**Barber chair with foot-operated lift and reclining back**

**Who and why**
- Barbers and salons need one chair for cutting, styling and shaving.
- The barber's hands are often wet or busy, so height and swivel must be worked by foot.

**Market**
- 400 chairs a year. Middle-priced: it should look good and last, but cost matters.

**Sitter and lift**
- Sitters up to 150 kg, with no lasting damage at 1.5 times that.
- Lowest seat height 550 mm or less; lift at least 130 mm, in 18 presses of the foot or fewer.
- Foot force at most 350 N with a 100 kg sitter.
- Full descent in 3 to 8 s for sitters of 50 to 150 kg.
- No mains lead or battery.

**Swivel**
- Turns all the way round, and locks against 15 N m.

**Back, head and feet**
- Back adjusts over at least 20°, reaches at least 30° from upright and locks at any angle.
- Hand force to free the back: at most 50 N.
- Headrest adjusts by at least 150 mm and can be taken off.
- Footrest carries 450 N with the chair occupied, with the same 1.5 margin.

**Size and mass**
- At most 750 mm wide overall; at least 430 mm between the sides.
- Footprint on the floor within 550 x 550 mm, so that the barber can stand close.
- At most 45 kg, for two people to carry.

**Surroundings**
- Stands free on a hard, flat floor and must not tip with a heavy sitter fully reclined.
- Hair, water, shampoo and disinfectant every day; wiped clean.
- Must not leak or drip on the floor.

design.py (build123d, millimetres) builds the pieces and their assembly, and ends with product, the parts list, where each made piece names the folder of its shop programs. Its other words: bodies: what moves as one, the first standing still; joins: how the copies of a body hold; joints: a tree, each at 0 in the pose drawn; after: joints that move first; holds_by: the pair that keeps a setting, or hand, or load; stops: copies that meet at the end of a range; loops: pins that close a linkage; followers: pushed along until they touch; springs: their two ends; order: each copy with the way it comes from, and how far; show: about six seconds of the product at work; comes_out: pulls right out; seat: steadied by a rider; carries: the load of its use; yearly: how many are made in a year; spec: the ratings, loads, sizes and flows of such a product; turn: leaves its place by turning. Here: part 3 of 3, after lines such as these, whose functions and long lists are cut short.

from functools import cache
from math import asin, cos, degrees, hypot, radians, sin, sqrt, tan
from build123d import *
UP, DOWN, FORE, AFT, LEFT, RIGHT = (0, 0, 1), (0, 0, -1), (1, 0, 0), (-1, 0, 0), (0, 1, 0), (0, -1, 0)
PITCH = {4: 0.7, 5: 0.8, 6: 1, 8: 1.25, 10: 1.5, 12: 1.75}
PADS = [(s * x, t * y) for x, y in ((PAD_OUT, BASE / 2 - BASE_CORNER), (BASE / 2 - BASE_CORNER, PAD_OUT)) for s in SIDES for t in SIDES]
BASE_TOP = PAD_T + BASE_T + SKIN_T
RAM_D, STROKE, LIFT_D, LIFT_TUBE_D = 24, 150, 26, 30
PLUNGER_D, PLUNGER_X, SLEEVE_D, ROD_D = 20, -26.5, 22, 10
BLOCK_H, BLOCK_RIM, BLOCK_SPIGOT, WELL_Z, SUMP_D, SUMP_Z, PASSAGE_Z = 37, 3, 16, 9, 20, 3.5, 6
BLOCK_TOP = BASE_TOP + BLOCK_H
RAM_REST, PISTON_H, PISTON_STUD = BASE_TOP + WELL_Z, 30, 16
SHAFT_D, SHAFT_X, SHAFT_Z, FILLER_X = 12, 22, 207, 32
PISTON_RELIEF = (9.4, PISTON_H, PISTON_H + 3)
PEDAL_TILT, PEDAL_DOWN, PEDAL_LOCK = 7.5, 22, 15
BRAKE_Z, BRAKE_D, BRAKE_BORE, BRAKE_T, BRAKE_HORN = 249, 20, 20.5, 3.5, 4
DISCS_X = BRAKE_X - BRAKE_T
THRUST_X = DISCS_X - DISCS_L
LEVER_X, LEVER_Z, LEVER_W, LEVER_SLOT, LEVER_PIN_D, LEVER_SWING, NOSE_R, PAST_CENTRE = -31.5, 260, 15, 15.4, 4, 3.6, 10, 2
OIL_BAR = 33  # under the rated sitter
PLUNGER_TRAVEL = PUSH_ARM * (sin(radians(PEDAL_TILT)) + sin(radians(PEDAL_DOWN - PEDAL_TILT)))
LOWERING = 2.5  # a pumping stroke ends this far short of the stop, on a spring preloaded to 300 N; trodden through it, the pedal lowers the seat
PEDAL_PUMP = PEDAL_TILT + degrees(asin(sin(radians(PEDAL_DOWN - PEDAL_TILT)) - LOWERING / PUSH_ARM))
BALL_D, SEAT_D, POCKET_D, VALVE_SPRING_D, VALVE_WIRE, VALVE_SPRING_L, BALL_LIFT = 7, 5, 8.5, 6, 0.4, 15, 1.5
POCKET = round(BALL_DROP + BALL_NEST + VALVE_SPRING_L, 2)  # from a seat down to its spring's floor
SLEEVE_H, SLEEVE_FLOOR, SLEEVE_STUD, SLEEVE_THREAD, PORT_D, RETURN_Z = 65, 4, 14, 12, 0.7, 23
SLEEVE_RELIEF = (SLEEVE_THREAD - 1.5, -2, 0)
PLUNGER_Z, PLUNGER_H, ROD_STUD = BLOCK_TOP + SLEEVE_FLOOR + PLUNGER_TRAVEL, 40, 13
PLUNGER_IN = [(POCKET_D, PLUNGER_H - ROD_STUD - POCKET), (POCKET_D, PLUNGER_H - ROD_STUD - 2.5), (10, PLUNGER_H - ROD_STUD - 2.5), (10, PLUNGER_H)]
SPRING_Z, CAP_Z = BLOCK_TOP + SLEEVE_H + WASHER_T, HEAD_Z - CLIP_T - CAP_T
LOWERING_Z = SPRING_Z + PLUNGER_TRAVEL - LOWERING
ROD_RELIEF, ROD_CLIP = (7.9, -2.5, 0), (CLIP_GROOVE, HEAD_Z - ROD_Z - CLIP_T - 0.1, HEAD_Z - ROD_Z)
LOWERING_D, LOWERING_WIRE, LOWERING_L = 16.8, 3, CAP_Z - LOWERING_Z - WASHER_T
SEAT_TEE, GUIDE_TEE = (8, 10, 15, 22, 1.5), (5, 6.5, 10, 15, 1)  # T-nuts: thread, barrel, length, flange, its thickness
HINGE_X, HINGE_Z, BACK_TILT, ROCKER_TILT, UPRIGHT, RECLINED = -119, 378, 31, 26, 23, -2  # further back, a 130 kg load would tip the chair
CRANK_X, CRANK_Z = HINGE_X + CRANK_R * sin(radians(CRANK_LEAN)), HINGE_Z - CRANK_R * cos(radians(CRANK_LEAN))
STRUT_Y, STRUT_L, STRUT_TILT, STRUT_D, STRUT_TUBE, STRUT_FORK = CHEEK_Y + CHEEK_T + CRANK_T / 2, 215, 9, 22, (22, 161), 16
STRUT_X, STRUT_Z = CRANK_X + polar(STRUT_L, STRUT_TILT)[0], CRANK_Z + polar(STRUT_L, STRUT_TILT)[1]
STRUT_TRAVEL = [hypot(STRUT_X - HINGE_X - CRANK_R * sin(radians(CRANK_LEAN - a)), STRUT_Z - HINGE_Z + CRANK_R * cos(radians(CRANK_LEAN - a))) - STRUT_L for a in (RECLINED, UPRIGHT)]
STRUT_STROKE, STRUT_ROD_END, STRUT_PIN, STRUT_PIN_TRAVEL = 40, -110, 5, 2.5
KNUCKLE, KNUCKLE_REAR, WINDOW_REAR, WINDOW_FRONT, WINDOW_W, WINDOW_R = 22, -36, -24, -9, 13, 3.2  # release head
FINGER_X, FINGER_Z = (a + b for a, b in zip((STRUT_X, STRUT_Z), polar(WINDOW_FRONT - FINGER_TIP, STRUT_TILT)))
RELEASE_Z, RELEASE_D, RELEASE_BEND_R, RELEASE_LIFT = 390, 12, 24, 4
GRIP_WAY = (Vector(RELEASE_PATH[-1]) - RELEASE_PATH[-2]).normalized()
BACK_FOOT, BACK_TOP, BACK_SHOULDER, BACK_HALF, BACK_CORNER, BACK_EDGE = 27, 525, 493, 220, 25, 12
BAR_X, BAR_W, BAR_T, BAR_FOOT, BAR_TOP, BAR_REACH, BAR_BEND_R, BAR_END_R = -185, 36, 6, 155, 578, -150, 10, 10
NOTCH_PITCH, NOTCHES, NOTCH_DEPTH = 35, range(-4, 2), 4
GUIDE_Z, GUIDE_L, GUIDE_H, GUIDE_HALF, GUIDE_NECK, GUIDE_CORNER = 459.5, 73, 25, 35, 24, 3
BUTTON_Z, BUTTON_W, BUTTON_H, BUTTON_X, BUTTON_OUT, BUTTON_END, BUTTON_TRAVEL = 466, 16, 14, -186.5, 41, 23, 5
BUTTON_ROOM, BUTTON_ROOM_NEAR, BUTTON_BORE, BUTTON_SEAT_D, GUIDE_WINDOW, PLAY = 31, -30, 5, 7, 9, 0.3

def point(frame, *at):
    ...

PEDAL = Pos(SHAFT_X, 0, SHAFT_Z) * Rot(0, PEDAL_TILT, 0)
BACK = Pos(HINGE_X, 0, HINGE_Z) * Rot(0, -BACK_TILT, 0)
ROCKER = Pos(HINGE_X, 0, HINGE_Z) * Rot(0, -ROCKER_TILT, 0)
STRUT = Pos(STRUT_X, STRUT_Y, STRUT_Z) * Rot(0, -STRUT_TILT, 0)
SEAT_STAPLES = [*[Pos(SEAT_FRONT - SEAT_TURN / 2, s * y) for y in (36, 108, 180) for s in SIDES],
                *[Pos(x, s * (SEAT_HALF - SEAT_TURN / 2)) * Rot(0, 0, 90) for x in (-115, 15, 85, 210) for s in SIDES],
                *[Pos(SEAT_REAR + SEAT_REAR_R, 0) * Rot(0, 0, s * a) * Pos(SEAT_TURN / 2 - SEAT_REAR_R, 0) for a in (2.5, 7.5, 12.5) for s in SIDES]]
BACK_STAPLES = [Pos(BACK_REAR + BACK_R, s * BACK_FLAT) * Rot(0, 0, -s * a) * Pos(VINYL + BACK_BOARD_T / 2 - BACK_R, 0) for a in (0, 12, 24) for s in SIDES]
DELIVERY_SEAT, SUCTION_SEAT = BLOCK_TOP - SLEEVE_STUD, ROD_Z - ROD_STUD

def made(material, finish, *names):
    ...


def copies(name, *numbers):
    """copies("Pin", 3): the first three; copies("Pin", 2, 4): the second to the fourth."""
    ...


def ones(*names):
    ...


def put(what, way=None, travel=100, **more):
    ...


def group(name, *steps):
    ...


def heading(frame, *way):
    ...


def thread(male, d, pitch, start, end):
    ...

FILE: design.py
def side_steps(name, k, outward, inward):
    return group(name, put(f"Side board-{k}"), put(copies("T-nut", 13 + 4 * k, 16 + 4 * k), outward, 30), put(f"{name} foam-1", outward, 60),
                 put(f"Side liner-{k}", inward, 30), put(f"{name} face-1", outward, 40), put(f"Side lining-{k}", inward, 20), put(f"{name} border-1", outward, 90),
                 put(copies("Side bracket", 2 * k - 1, 2 * k), inward, 40), put(copies("Seat bolt", 9 + 4 * k, 12 + 4 * k), inward, 40))


def side_joins(name, k):
    return [[f"{name} foam-1", f"Side board-{k}", "glue"], [f"Side liner-{k}", f"Side board-{k}", "glue"], [f"{name} border-1", f"{name} face-1", "sew"],
            [f"{name} border-1", f"Side lining-{k}", "sew"], [f"Side lining-{k}", f"Side liner-{k}", "glue"],
            *[[tee_copy, f"Side board-{k}", "press"] for tee_copy in copies("T-nut", 13 + 4 * k, 16 + 4 * k)]]

BLACK, DARK, PALE = "black paint", "#34343c plastic", "#e9e6e1 plastic"
STEEL, STRONG, FREE_CUTTING, TEMPERED = "mild steel S235", "structural steel S355", "free-cutting steel 11SMnPb30", "alloy steel 42CrMo4"  # 42CrMo4 comes quenched and tempered
GAS_SPRING = {"bought": f"locking gas spring 22/10, 500 N, {STRUT_STROKE} stroke, rigid lock to 7 kN, fork end", "material": "steel"}
PIECES = {
    **made(STRONG, "zinc steel", "Base plate"), **made("stainless steel 304", "chrome", "Base skin"),
    **made(FREE_CUTTING, "chrome", "Lower block"), **made(STEEL, "chrome", "Outer tube", "Footrest post"),
    **made("steel DC01", "chrome", "Head cover", "Headrest bracket"), **made("aluminium 6061-T6", "aluminium", "Pump head", "Headrest button"),
    **made("phosphor bronze", "bronze", "Hinge bush"), **made("phenolic laminate", "#6b4a2b plastic", "Brake pad"),
    **made(STRONG, "steel", "Pressure tube"), **made(FREE_CUTTING, "steel", "Sleeve", "Piston", "Spring seat", "Spring cap", "Lowering washer"), **made("steel C45", "steel", "Plunger", "Push rod"),
    **made("bearing steel 100Cr6", "steel", "Push pin"),
    **made(TEMPERED, "steel", "Pedal shaft"), **made(TEMPERED, "chrome", "Ram", "Pedal arm"), **made(TEMPERED, "blackened steel", "Hinge pin", "Brake lever", "Thrust button"),
    **made(STRONG, "chrome", "Pedal", "Footrest", "Footrest tie", "Headrest bar"), **made("spring steel", "steel", "Return spring", "Lowering spring", "Valve spring", "Button spring"),
    **made("rubber EPDM", "black rubber", "Pedal tread", "Footrest tread"),
    **made(STRONG, BLACK, "Carrier plate", "Carrier rib", "Strut lug", "Hinge tube", "Rocker cheek", "Rocker web", "Crank", "Socket", "Stay boss", "Back arm", "Arm clamp", "Side bracket"),
    **made(STRONG, "blackened steel", "Release head", "Release finger"), **made("steel C45", "blackened steel", "Strut pivot", "Fork pivot", "Release shaft"),
    **made("acetal (POM)", PALE, "Collar"), **made("acetal (POM)", "black plastic", "Release spacer", "Release grip", "Headrest guide"),
    **made("plywood", "plywood", "Seat board", "Side board", "Back board"), **made("beech", "beech", "Back batten", "Headrest core"),
    **made("foam", "#e8dfb8 plastic", "Seat foam", "Right foam", "Left foam", "Side liner", "Back foam", "Headrest foam"),
    # the covers are imitation leather, a coated stretch fabric; the darts at their hidden corners are not drawn
    **made("fabric", DARK, "Seat cover", "Right face", "Left face", "Side lining", "Back front", "Back rear", "Back gusset", "Headrest wrap", "Headrest right", "Headrest left"),
    **made("fabric", PALE, "Right border", "Left border"), **made("fabric", "black plastic", "Dust cloth"),
    # the O-rings are NBR 90; the machine screws carry a locking patch
    **{name: {"bought": size} for name, size in {
        "Floor pad": "FOOT 30x3", "Base screw": "ISO10642 M6x20", "Passage plug": "ISO4026 M5x6", "Tank ring": "ORING 72x2.5", "Tube ring": "ORING 30x2",
        "Sleeve ring": "ORING 12x1.5", "Rod ring": "ORING 10x2", "Ram ring": "ORING 24x2", "Wiper ring": "ORING 24x1.5", "Piston ring": "ORING 18.5x2.5",
        "Valve ball": "BALL 7", "Tie bolt": "ISO4762 M6x150", "Filler plug": "ISO7380 M6x10", "Brake screw": "ISO4026 M6x10", "Rod clip": "DIN6799 7",
        "Jam nut": "ISO4035 M10x1", "Hinge clip": "DIN6799 7", "Pivot clip": "DIN6799 7",
        "Back screw": "ISO10642 M8x40", "Guide screw": "ISO10642 M5x35", "Headrest screw": "TAPPING 4.2x25"}.items()},
    **{name: {"bought": size, "finish": "zinc steel"} for name, size in {
        "Cover screw": "ISO7380 M4x8", "Collar screw": "ISO7380 M4x8", "Seat bolt": "ISO7380 M8x25", "Arm bolt": "ISO7380 M8x25", "Stay bolt": "ISO7380 M8x25",
        "Footrest bolt": "ISO4762 M8x80"}.items()},
    **{name: {"bought": f"spring pin ISO 8752 {size}", "material": "spring steel", "finish": "blackened steel"} for name, size in {
        "Ram pin": "6 x 30", "Cross pin": "3 x 16", "Pedal pin": "3 x 18", "Release pin": "4 x 18", "Button pin": "3 x 12"}.items()},
    **{name: {"bought": f"T-nut M{d} x {length}", "material": "steel", "finish": "zinc steel", "threads": [thread(False, d, PITCH[d], (0, 0, t), (0, 0, -length))]}
       for name, (d, _, length, _, t) in {"T-nut": SEAT_TEE, "Guide nut": GUIDE_TEE}.items()},
    # the head's ring bears the brake's thrust as well as the sitter's lean
    **{name: {"bought": f"split guide ring {size}", "material": material, "finish": "#5c4a3a plastic", "flexible": True} for name, (size, material) in {
        "Guide bush": ("24 x 27.1 x 9.7, fabric-reinforced phenolic with PTFE, 90 MPa", "phenolic laminate"), "Piston band": ("22.9 x 26 x 9.7, bronze-filled PTFE", "PTFE")}.items()},
    "Piston slipper": {"bought": "polyurethane piston seal 26 x 18.5 x 3.2, 58 Shore D", "material": "TPU", "finish": "#2f8f83 plastic"},
    "Staple": {"bought": "upholstery staple type 80, 12.8 x 8", "material": "steel", "finish": "zinc steel"},
    "Seal washer": {"bought": "bonded seal M6, 6.7 x 11 x 1", "material": "steel", "finish": "zinc steel"},
    "Lever pin": {"bought": f"hardened dowel pin ISO 8734 {LEVER_PIN_D} x 30", "material": "bearing steel 100Cr6", "finish": "steel"},
    # the stack is drawn as a plain ring
    "Brake spring": {"bought": "disc springs DIN 2093 A 20 x 10.2 x 1.1, stack of 2 x 3, 4500 N at 0.68", "material": "spring steel", "finish": "blackened steel", "grams": 12},
    "Gas spring tube": {**GAS_SPRING, "finish": BLACK, "grams": 240}, "Gas spring pin": {**GAS_SPRING, "finish": "steel", "grams": 3},
    "Gas spring rod": {**GAS_SPRING, "finish": "chrome", "grams": 60, "threads": [thread(True, 10, 1, (0, 0, WINDOW_REAR - 18), (0, 0, WINDOW_REAR))]},
}
PIECES["Piston"]["threads"] = [thread(True, 12, 1.75, (0, 0, PISTON_RELIEF[2]), (0, 0, PISTON_H + PISTON_STUD))]
PIECES["Ram"]["threads"] = [thread(False, 12, 1.75, (0, 0, 0), (0, 0, PISTON_STUD + 3))]
PIECES["Sleeve"]["threads"] = [thread(True, SLEEVE_THREAD, 1, (0, 0, SLEEVE_RELIEF[1]), (0, 0, -SLEEVE_STUD))]
PIECES["Lower block"]["threads"] = [thread(False, SLEEVE_THREAD, 1, (PLUNGER_X, 0, BLOCK_H), (PLUNGER_X, 0, BLOCK_H - SLEEVE_STUD - 2))]
PIECES["Push rod"]["threads"] = [thread(True, 10, 1.5, (0, 0, ROD_RELIEF[1]), (0, 0, -ROD_STUD))]
PIECES["Release head"]["threads"] = [thread(False, 10, 1, (KNUCKLE_REAR, 0, 0), (WINDOW_REAR, 0, 0))]
PIECES["Plunger"]["threads"] = [thread(False, 10, 1.5, (0, 0, PLUNGER_H), (0, 0, PLUNGER_IN[2][1]))]

CARRIER = ones("Carrier plate", "Socket", "Stay boss", "Strut lug", "Hinge tube") + copies("Carrier rib", 2)
SIDE_PIECES = [*ones("Right foam", "Right border", "Right face", "Left foam", "Left border", "Left face"),
               *[c for name in ("Side board", "Side liner", "Side lining") for c in copies(name, 2)], *copies("Side bracket", 4)]
SEAT_STAPLED, BACK_STAPLED = copies("Staple", len(SEAT_STAPLES)), copies("Staple", len(SEAT_STAPLES) + 1, len(SEAT_STAPLES + BACK_STAPLES))
BACK_UP, BACK_OUT, BACK_IN = heading(BACK, *UP), heading(BACK, *AFT), heading(BACK, *FORE)
ROCKER_DOWN, STRUT_WAY, PEDAL_UP = heading(ROCKER, *DOWN), heading(STRUT, *FORE), heading(PEDAL, *UP)

product = {
    "name": "Reclining hydraulic salon chair",
    "yearly": 400,
    "pieces": PIECES,
    "bodies": {
        "base": ones("Base plate"),
        "seat": [*ones("Piston", "Piston ring", "Piston slipper", "Piston band", "Ram", "Ram pin", "Collar", "Collar screw", "Strut pivot", "Pivot clip"),
                 *ones("Seat board", "Seat foam", "Seat cover", "Dust cloth", "Footrest", "Footrest tie", "Stay bolt", "Footrest tread"),
                 *CARRIER, *SIDE_PIECES, *SEAT_STAPLED, *copies("Hinge bush", 2), *copies("T-nut", 24), *copies("Seat bolt", 20), *copies("Footrest post", 4), *copies("Footrest bolt", 4)],
        "pedal": [*ones("Pedal shaft", "Push pin", "Pedal", "Pedal tread"), *copies("Pedal arm", 2), *copies("Cross pin", 2), *copies("Pedal pin", 2)],
        "plunger": [*ones("Plunger", "Push rod", "Spring cap", "Rod clip", "Lowering spring"), "Valve ball-2", "Valve spring-2"],  # the suction ball leaves its seat on each return stroke
        "lowering washer": ["Lowering washer-1"],
        "delivery ball": ["Valve ball-1"],
        "brake lever": ones("Brake lever", "Brake screw"),
        "thrust button": ["Thrust button-1"],
        "back": [*ones("Rocker web", "Crank", "Hinge pin", "Back arm", "Arm clamp", "Back board", "Back batten", "Back foam", "Back front", "Back rear", "Back gusset",
                       "Headrest guide", "Button spring"), *copies("Rocker cheek", 2), *copies("Arm bolt", 4), *copies("Back screw", 4), *copies("Guide screw", 4),
                 *copies("Guide nut", 4), *copies("Hinge clip", 2), *BACK_STAPLED],
        "strut rod": ones("Gas spring rod", "Jam nut", "Release head"),
        "strut tube": ["Gas spring tube-1", "Fork pivot-1", "Pivot clip-2"],
        "strut pin": ["Gas spring pin-1"],
        "lever": [*ones("Release shaft", "Release finger", "Release grip"), *copies("Release pin", 2), *copies("Release spacer", 2)],
        "button": ones("Headrest button", "Button pin"),
        "headrest": [*ones("Headrest bar", "Headrest bracket", "Headrest core", "Headrest foam", "Headrest wrap", "Headrest right", "Headrest left"), *copies("Headrest screw", 2)],
    },
    "joins": [
        ["Base skin-1", "Base plate-1", "glue"], *[[pad, "Base plate-1", "glue"] for pad in copies("Floor pad", len(PADS))],
        # anaerobic compound locks and seals these threads
        ["Piston-1", "Ram-1", "glue"], ["Push rod-1", "Plunger-1", "glue"], ["Sleeve-1", "Lower block-1", "glue"], ["Passage plug-1", "Lower block-1", "glue"],
        ["Socket-1", "Ram-1", "press"],  # a self-holding taper, set by the sitter's weight and freed with a knock
        ["Lever pin-1", "Pump head-1", "press"], ["Rod clip-1", "Push rod-1", "snap"], ["Ram pin-1", "Ram-1", "press"],
        *[[pin_copy, f"Pedal arm-{k}", "press"] for k in (1, 2) for pin_copy in (f"Cross pin-{k}", f"Pedal pin-{k}")],
        *[[pin_copy, "Pedal-1", "press"] for pin_copy in copies("Pedal pin", 2)], ["Pedal tread-1", "Pedal-1", "overmould"],
        # MIG fillets on carrier, rocker and footrest, but only inside the ribs where the cheeks pass them; TIG on the headrest bracket
        *[[part, "Carrier plate-1", "weld"] for part in ("Socket-1", "Stay boss-1", "Carrier rib-1", "Carrier rib-2", "Strut lug-1")],
        *[[part, rib, "weld"] for part in ("Socket-1", "Hinge tube-1") for rib in copies("Carrier rib", 2)],
        *[[part, "Rocker web-1", "weld"] for part in ["Crank-1", *copies("Rocker cheek", 2)]], ["Crank-1", "Rocker cheek-2", "weld"],
        *[[part, "Footrest-1", "weld"] for part in ["Footrest tie-1", *copies("Footrest post", 4)]], ["Headrest bar-1", "Headrest bracket-1", "weld"],
        *[[bush, "Hinge tube-1", "press"] for bush in copies("Hinge bush", 2)], ["Footrest tread-1", "Footrest-1", "glue"],
        ["Pivot clip-1", "Strut pivot-1", "snap"], ["Pivot clip-2", "Fork pivot-1", "snap"],
        *[[clip, "Hinge pin-1", "snap"] for clip in copies("Hinge clip", 2)], *[[pin_copy, "Release shaft-1", "press"] for pin_copy in copies("Release pin", 2)],
        ["Release pin-1", "Release finger-1", "press"], ["Release pin-2", "Release grip-1", "press"], ["Button pin-1", "Headrest button-1", "press"],
        *[[spacer, "Release shaft-1", "snap"] for spacer in copies("Release spacer", 2)],
        *[[tee_copy, "Seat board-1", "press"] for tee_copy in copies("T-nut", 16)], *[[tee_copy, "Back board-1", "press"] for tee_copy in copies("Guide nut", 4)],
        # the panels of each cover are sewn together before it is pulled over its pad; here they go on one by one
        ["Seat foam-1", "Seat board-1", "glue"], ["Dust cloth-1", "Seat board-1", "glue"],
        *side_joins("Right", 1), *side_joins("Left", 2),
        ["Back batten-1", "Back board-1", "glue"], ["Back foam-1", "Back board-1", "glue"], ["Back front-1", "Back rear-1", "sew"], ["Back gusset-1", "Back rear-1", "sew"],
        ["Headrest foam-1", "Headrest core-1", "glue"], *[[end, "Headrest wrap-1", "sew"] for end in ones("Headrest right", "Headrest left")],
    ],

    "joints": [
        # the swivel has no end; the oil holds the height, and the lifted pedal brakes the swivel
        {"name": "lift", "type": "turn-slide", "on": "base", "moves": "seat", "at": (0, 0, 0), "axis": UP, "range": {"slide": [0, STROKE], "turn": [-180, 180]}, "holds_by": "load"},
        {"name": "pedal", "type": "hinge", "on": "base", "moves": "pedal", "at": (SHAFT_X, 0, SHAFT_Z), "axis": LEFT, "range": [-PEDAL_DOWN, PEDAL_LOCK],
         "holds_by": ["Push pin-1", "Brake lever-1"]},
        {"name": "brake", "type": "hinge", "on": "base", "moves": "brake lever", "at": (LEVER_X, 0, LEVER_Z), "axis": RIGHT, "range": [0, LEVER_SWING + 0.1]},
        {"name": "thrust", "type": "slide", "on": "base", "moves": "thrust button", "at": (THRUST_X, 0, BRAKE_Z), "axis": FORE, "range": [0, 0.85]},
        {"name": "plunger", "type": "slide", "on": "base", "moves": "plunger", "at": (PLUNGER_X, 0, PLUNGER_Z), "axis": UP, "range": [-PLUNGER_TRAVEL, 0]},
        {"name": "lowering", "type": "slide", "on": "plunger", "moves": "lowering washer", "at": (PLUNGER_X, 0, LOWERING_Z), "axis": UP, "range": [0, LOWERING]},
        {"name": "delivery", "type": "slide", "on": "base", "moves": "delivery ball", "at": (PLUNGER_X, 0, DELIVERY_SEAT), "axis": UP, "range": [-BALL_LIFT, 0]},
        {"name": "release", "type": "hinge", "on": "seat", "moves": "lever", "at": (FINGER_X, 0, RELEASE_Z), "axis": LEFT, "range": [0, RELEASE_LIFT], "holds_by": "hand"},  # the gas spring's pin returns it
        {"name": "recline", "type": "hinge", "on": "seat", "moves": "back", "at": (HINGE_X, 0, HINGE_Z), "axis": LEFT, "range": [RECLINED, UPRIGHT],
         "after": {"release": RELEASE_LIFT}, "holds_by": ["Gas spring tube-1", "Gas spring rod-1"]},
        {"name": "strut swing", "type": "hinge", "on": "seat", "moves": "strut rod", "at": (STRUT_X, STRUT_Y, STRUT_Z), "axis": LEFT, "range": [-3, 3]},  # the crank leads it; it has no stops
        {"name": "strut", "type": "slide", "on": "strut rod", "moves": "strut tube", "at": (CRANK_X, STRUT_Y, CRANK_Z), "axis": heading(STRUT, *AFT), "range": STRUT_TRAVEL},
        {"name": "strut valve", "type": "slide", "on": "strut rod", "moves": "strut pin", "at": (STRUT_X, STRUT_Y, STRUT_Z), "axis": STRUT_WAY, "range": [-STRUT_PIN_TRAVEL, 0]},
        {"name": "button", "type": "slide", "on": "back", "moves": "button", "at": point(BACK, BUTTON_X, 0, BUTTON_Z), "axis": LEFT, "range": [0, BUTTON_TRAVEL]},
        {"name": "headrest", "type": "slide", "on": "back", "moves": "headrest", "at": point(BACK, BAR_X, 0, GUIDE_Z), "axis": BACK_UP, "range": [BACK_TOP + BAR_T - BAR_TOP, 4 * NOTCH_PITCH],
         "after": {"button": BUTTON_TRAVEL}, "comes_out": True, "holds_by": ["Headrest button-1", "Headrest bar-1"]},
    ],
    "loops": [{"between": ["strut tube", "back"], "at": (CRANK_X, STRUT_Y, CRANK_Z), "axis": LEFT}],
    "followers": [{"joint": "plunger", "between": ["Push rod-1", "Push pin-1"], "toward": 1}, {"joint": "delivery", "between": ["Valve ball-1", "Plunger-1"], "toward": 1},
                  {"joint": "lowering", "between": ["Lowering washer-1", "Spring seat-1"], "toward": -1},
                  {"joint": "brake", "between": ["Brake lever-1", "Push pin-1"], "toward": -1}, {"joint": "thrust", "between": ["Thrust button-1", "Brake screw-1"], "toward": -1},
                  {"joint": "strut valve", "between": ["Gas spring pin-1", "Release finger-1"], "toward": 1}],
    "stops": [{"joint": "lift.slide", "at": 0, "between": ["Piston-1", "Lower block-1"]}, {"joint": "lift.slide", "at": STROKE, "between": ["Piston-1", "Pump head-1"]},
              {"joint": "plunger", "at": -PLUNGER_TRAVEL, "between": ["Plunger-1", "Sleeve-1"]}, {"joint": "plunger", "at": 0, "between": ["Rod clip-1", "Pump head-1"]},
              {"joint": "lowering", "at": 0, "between": ["Lowering washer-1", "Push rod-1"]}, {"joint": "brake", "at": 0, "between": ["Brake lever-1", "Pump head-1"]},
              # trodden down, the pedal stops through the push rod, on the plunger's own stop
              {"joint": "pedal", "at": -PEDAL_DOWN, "between": ["Push pin-1", "Push rod-1"]}, {"joint": "pedal", "at": PEDAL_LOCK, "between": ["Push pin-1", "Pump head-1"]},
              {"joint": "recline", "at": UPRIGHT, "between": ["Rocker cheek-1", "Carrier plate-1"]}, {"joint": "recline", "at": RECLINED, "between": ["Rocker cheek-2", "Carrier plate-1"]},
              {"joint": "button", "at": BUTTON_TRAVEL, "between": ["Headrest button-1", "Headrest bar-1"]}],
    "springs": [{"copy": "Return spring-1", "from": ["base", (PLUNGER_X, 0, SPRING_Z)], "to": ["plunger", (PLUNGER_X, 0, CAP_Z)]},
                {"copy": "Lowering spring-1", "from": ["lowering washer", (PLUNGER_X, 0, CAP_Z - LOWERING_L)], "to": ["plunger", (PLUNGER_X, 0, CAP_Z)]},
                {"copy": "Brake spring-1", "from": ["base", (DISCS_X, 0, BRAKE_Z)], "to": ["thrust button", (THRUST_X, 0, BRAKE_Z)]},
                {"copy": "Valve spring-1", "from": ["base", (PLUNGER_X, 0, DELIVERY_SEAT - POCKET)], "to": ["delivery ball", (PLUNGER_X, 0, DELIVERY_SEAT - POCKET + VALVE_SPRING_L)]},
                {"copy": "Button spring-1", "from": ["back", point(BACK, BUTTON_X, BUTTON_ROOM, BUTTON_Z)], "to": ["button", point(BACK, BUTTON_X, BUTTON_END - BUTTON_BORE, BUTTON_Z)]}],
    "order": [
        group("plunger", put("Push rod-1"), put("Valve ball-2", DOWN, 20), put("Valve spring-2", DOWN, 20), put("Plunger-1", DOWN, 50),
              *[put(part, UP) for part in ones("Spring seat", "Lowering washer", "Lowering spring", "Return spring", "Spring cap")], put("Rod clip-1", AFT, 20)),
        group("pedal", put("Pedal-1"), put("Pedal tread-1", in_place="poured")),  # pressed and cured round the rod
        group("arms", put("Pedal arm-1"), put("Push pin-1", LEFT, 20), put("Pedal arm-2", LEFT, 20),
              put("@pedal", heading(PEDAL, *AFT), 40), put(copies("Pedal pin", 2), heading(PEDAL, *DOWN), 30)),
        group("ram", put("Piston-1"), put("Piston ring-1", DOWN, 30), put("Piston slipper-1", DOWN, 30), put("Piston band-1", DOWN, 20), put("Ram-1", UP, 30)),
        group("head", put("Pump head-1"), put(ones("Rod ring", "Ram ring") + ["Tank ring-2"], DOWN, 50), put(ones("Guide bush", "Wiper ring"), UP, 30), put("@ram", DOWN, 220),
              *[put(part, AFT, 50) for part in ones("Brake pad", "Brake spring", "Thrust button", "Brake lever")], put("Lever pin-1", RIGHT, 40), put("Brake screw-1", AFT, 20),
              put(copies("Seal washer", 5), UP)),
        # the arms lie in a fixture, on two ledges that reach under their tongues from the sides and take the force of the cross pins; the head slides in between them
        group("top", put("@arms"), put("@head", FORE, 80), put("Pedal shaft-1", RIGHT, 70), put(copies("Cross pin", 2), PEDAL_UP)),
        group("pump", put("Lower block-1"), put("Passage plug-1", AFT, 20), put(["Tank ring-1", "Tube ring-1", "Sleeve ring-1", "Valve spring-1"], UP, 50), put("Valve ball-1", UP, 30),
              put("Sleeve-1", UP, 30), put("@plunger", UP, 70), put("Pressure tube-1", UP, 200), put("Outer tube-1", UP, 220),
              put("@top", UP, 200), put(copies("Tie bolt", 4), UP, 250),
              # 0.38 l of ISO VG 32 oil goes in at the filler, which is shut with the ram half way up; the oil is not drawn
              put("Filler plug-1", UP, 60),
              put("Head cover-1", UP, 200), put("Cover screw-1", RIGHT, 20), put("Cover screw-2", LEFT, 20), put("Ram pin-1", RIGHT, 40)),
        group("carrier", put("Carrier plate-1"), put(ones("Socket", "Stay boss"), DOWN, 20), put(copies("Carrier rib", 2), DOWN), put("Strut lug-1", DOWN, 80), put("Hinge tube-1", RIGHT, 120)),
        group("rocker", put("Rocker web-1"), put(copies("Rocker cheek", 2), heading(ROCKER, *UP), 20), put("Crank-1", LEFT, 20)),
        group("strut", put(ones("Gas spring tube", "Gas spring rod", "Gas spring pin")), put("Jam nut-1", STRUT_WAY, 40), put("Release head-1", STRUT_WAY, 30)),
        group("release", put("Release shaft-1"), put("Release grip-1", tuple(GRIP_WAY), 60), put("Release pin-2", FORE, 30)),
        group("footrest", put("Footrest-1"), put("Footrest tie-1", AFT, 60), put(copies("Footrest post", 4), AFT, 100)),
        side_steps("Right", 1, RIGHT, LEFT), side_steps("Left", 2, LEFT, RIGHT),
        group("seat", put("Seat board-1"), put(copies("T-nut", 16), UP, 30), put("Seat foam-1", UP, 20), put("Seat cover-1", UP, 90), put(SEAT_STAPLED, DOWN, 20), put("Dust cloth-1", DOWN, 20),
              put("@carrier", DOWN, 20), put(copies("Seat bolt", 4), DOWN, 40), put("Hinge bush-1", RIGHT, 30), put("Hinge bush-2", LEFT, 30), put("Collar-1", DOWN, 60), put("Collar screw-1", LEFT, 15),
              put("Release finger-1", DOWN, 70), put("@release", RIGHT, 200), put("Release pin-1", FORE, 90), put(copies("Release spacer", 2), DOWN, 70),
              put("@rocker", ROCKER_DOWN), put("Hinge pin-1", RIGHT, 110), put(copies("Hinge clip", 2), DOWN, 15),
              put("@strut", heading(STRUT, *DOWN), 80), put(ones("Strut pivot", "Fork pivot"), LEFT, 60), put(copies("Pivot clip", 2), DOWN, 30),
              put("@Right", RIGHT, 120), put("@Left", LEFT, 120), put(copies("Seat bolt", 5, 12), DOWN, 60),
              put("@footrest", DOWN, 120), put(["Stay bolt-1", *copies("Footrest bolt", 4)], DOWN), put("Footrest tread-1", UP, 30)),
        group("guide", put("Headrest guide-1"), put("Button spring-1", BACK_IN, 30), put("Headrest button-1", RIGHT, 70), put("Button pin-1", BACK_IN, 20)),
        group("back", put("Back board-1"), put(copies("Guide nut", 4), BACK_IN, 20), put("Back batten-1", BACK_IN, 20), put("Back foam-1", BACK_IN), put("Back gusset-1", heading(BACK, *DOWN), 20),
              put("Back arm-1", heading(BACK, *DOWN), 260), put(copies("Back screw", 4), BACK_OUT, 50), put("Back rear-1", BACK_OUT), put("Back front-1", BACK_IN, 80),
              put(BACK_STAPLED, heading(BACK, *DOWN), 20), put("@guide", BACK_OUT, 20), put(copies("Guide screw", 4), BACK_OUT, 50)),
        group("stem", put("Headrest bar-1"), put("Headrest bracket-1", BACK_UP, 20)),
        group("pillow", put("Headrest core-1"), put("Headrest foam-1", BACK_UP, 60), put("Headrest right-1", RIGHT, 20), put("Headrest left-1", LEFT, 20), put("Headrest wrap-1", RIGHT, 220)),
        group("headrest", put("@stem"), put("@pillow", BACK_UP, 70), put(copies("Headrest screw", 2), heading(BACK, *DOWN), 40)),
        put("Base plate-1"), put("Base skin-1", UP, 20), put(copies("Floor pad", len(PADS)), DOWN, 20), put("@pump", UP, 20), put(copies("Base screw", 6), DOWN, 30),
        put("@seat", UP), put("@back", heading(ROCKER, *AFT), 80), put("Arm clamp-1", ROCKER_DOWN, 20), put(copies("Arm bolt", 4), ROCKER_DOWN, 30),
        put("@headrest", BACK_UP, 380, aside=dict.fromkeys(ones("Headrest button", "Button pin"), (0, BUTTON_TRAVEL, 0))),
    ],
    "show": [
        *[step for k in (1, 2, 3) for step in ({"move": {"pedal": -PEDAL_PUMP, "lift.slide": 10 * k}, "seconds": 0.3}, {"move": {"pedal": 0}, "seconds": 0.2})],
        {"move": {"release": RELEASE_LIFT}, "seconds": 0.2}, {"move": {"recline": UPRIGHT}, "seconds": 1}, {"move": {"release": 0, "button": BUTTON_TRAVEL}, "seconds": 0.2},
        {"move": {"headrest": 2 * NOTCH_PITCH}, "seconds": 0.6}, {"move": {"button": 0}, "seconds": 0.2}, {"move": {"lift.turn": -60}, "seconds": 1},
        {"move": {"pedal": -PEDAL_DOWN}, "seconds": 0.3}, {"move": {"lift.slide": 0}, "seconds": 0.8}, {"move": {"pedal": PEDAL_LOCK}, "seconds": 0.5},
    ],
    "carries": [{"on": ["Seat cover-1"], "newtons": 1500}],
    "seat": "Seat cover-1",
    "spec": {
        "size": [1240, 680, 880], "grams": 53000,
        "work": [{"drive": "pedal", "by": "foot", "out": "plunger", "travel": 19.5, "newtons": 1040}, {"drive": "release", "by": "hand", "out": "strut valve", "travel": 2.4, "newtons": 120}],
        "loads": [{"on": "Pedal tread-1", "newtons": 300, "way": DOWN}, {"on": "Footrest tread-1", "newtons": 450, "way": DOWN},
                  {"on": "Back board-1", "newtons": 520, "way": BACK_OUT}, {"on": "Headrest bracket-1", "newtons": 150, "way": BACK_OUT}, {"on": "Side board-1", "newtons": 400, "way": RIGHT},
                  {"in": "Pressure tube-1", "bar": OIL_BAR}, {"in": "Sleeve-1", "bar": OIL_BAR}],
        "flows": [{"of": "oil", "bar": OIL_BAR, "in": (0, 0, BASE_TOP + PASSAGE_Z), "out": (PLUNGER_X, SLEEVE_D / 2 + 2, BLOCK_TOP + SLEEVE_FLOOR + RETURN_Z),
                   "open": {"pedal": -PEDAL_DOWN, "plunger": -PLUNGER_TRAVEL, "lowering": LOWERING, "delivery": -BALL_LIFT}, "shut": {"pedal": 0}, "bore": PORT_D}],
    },
}
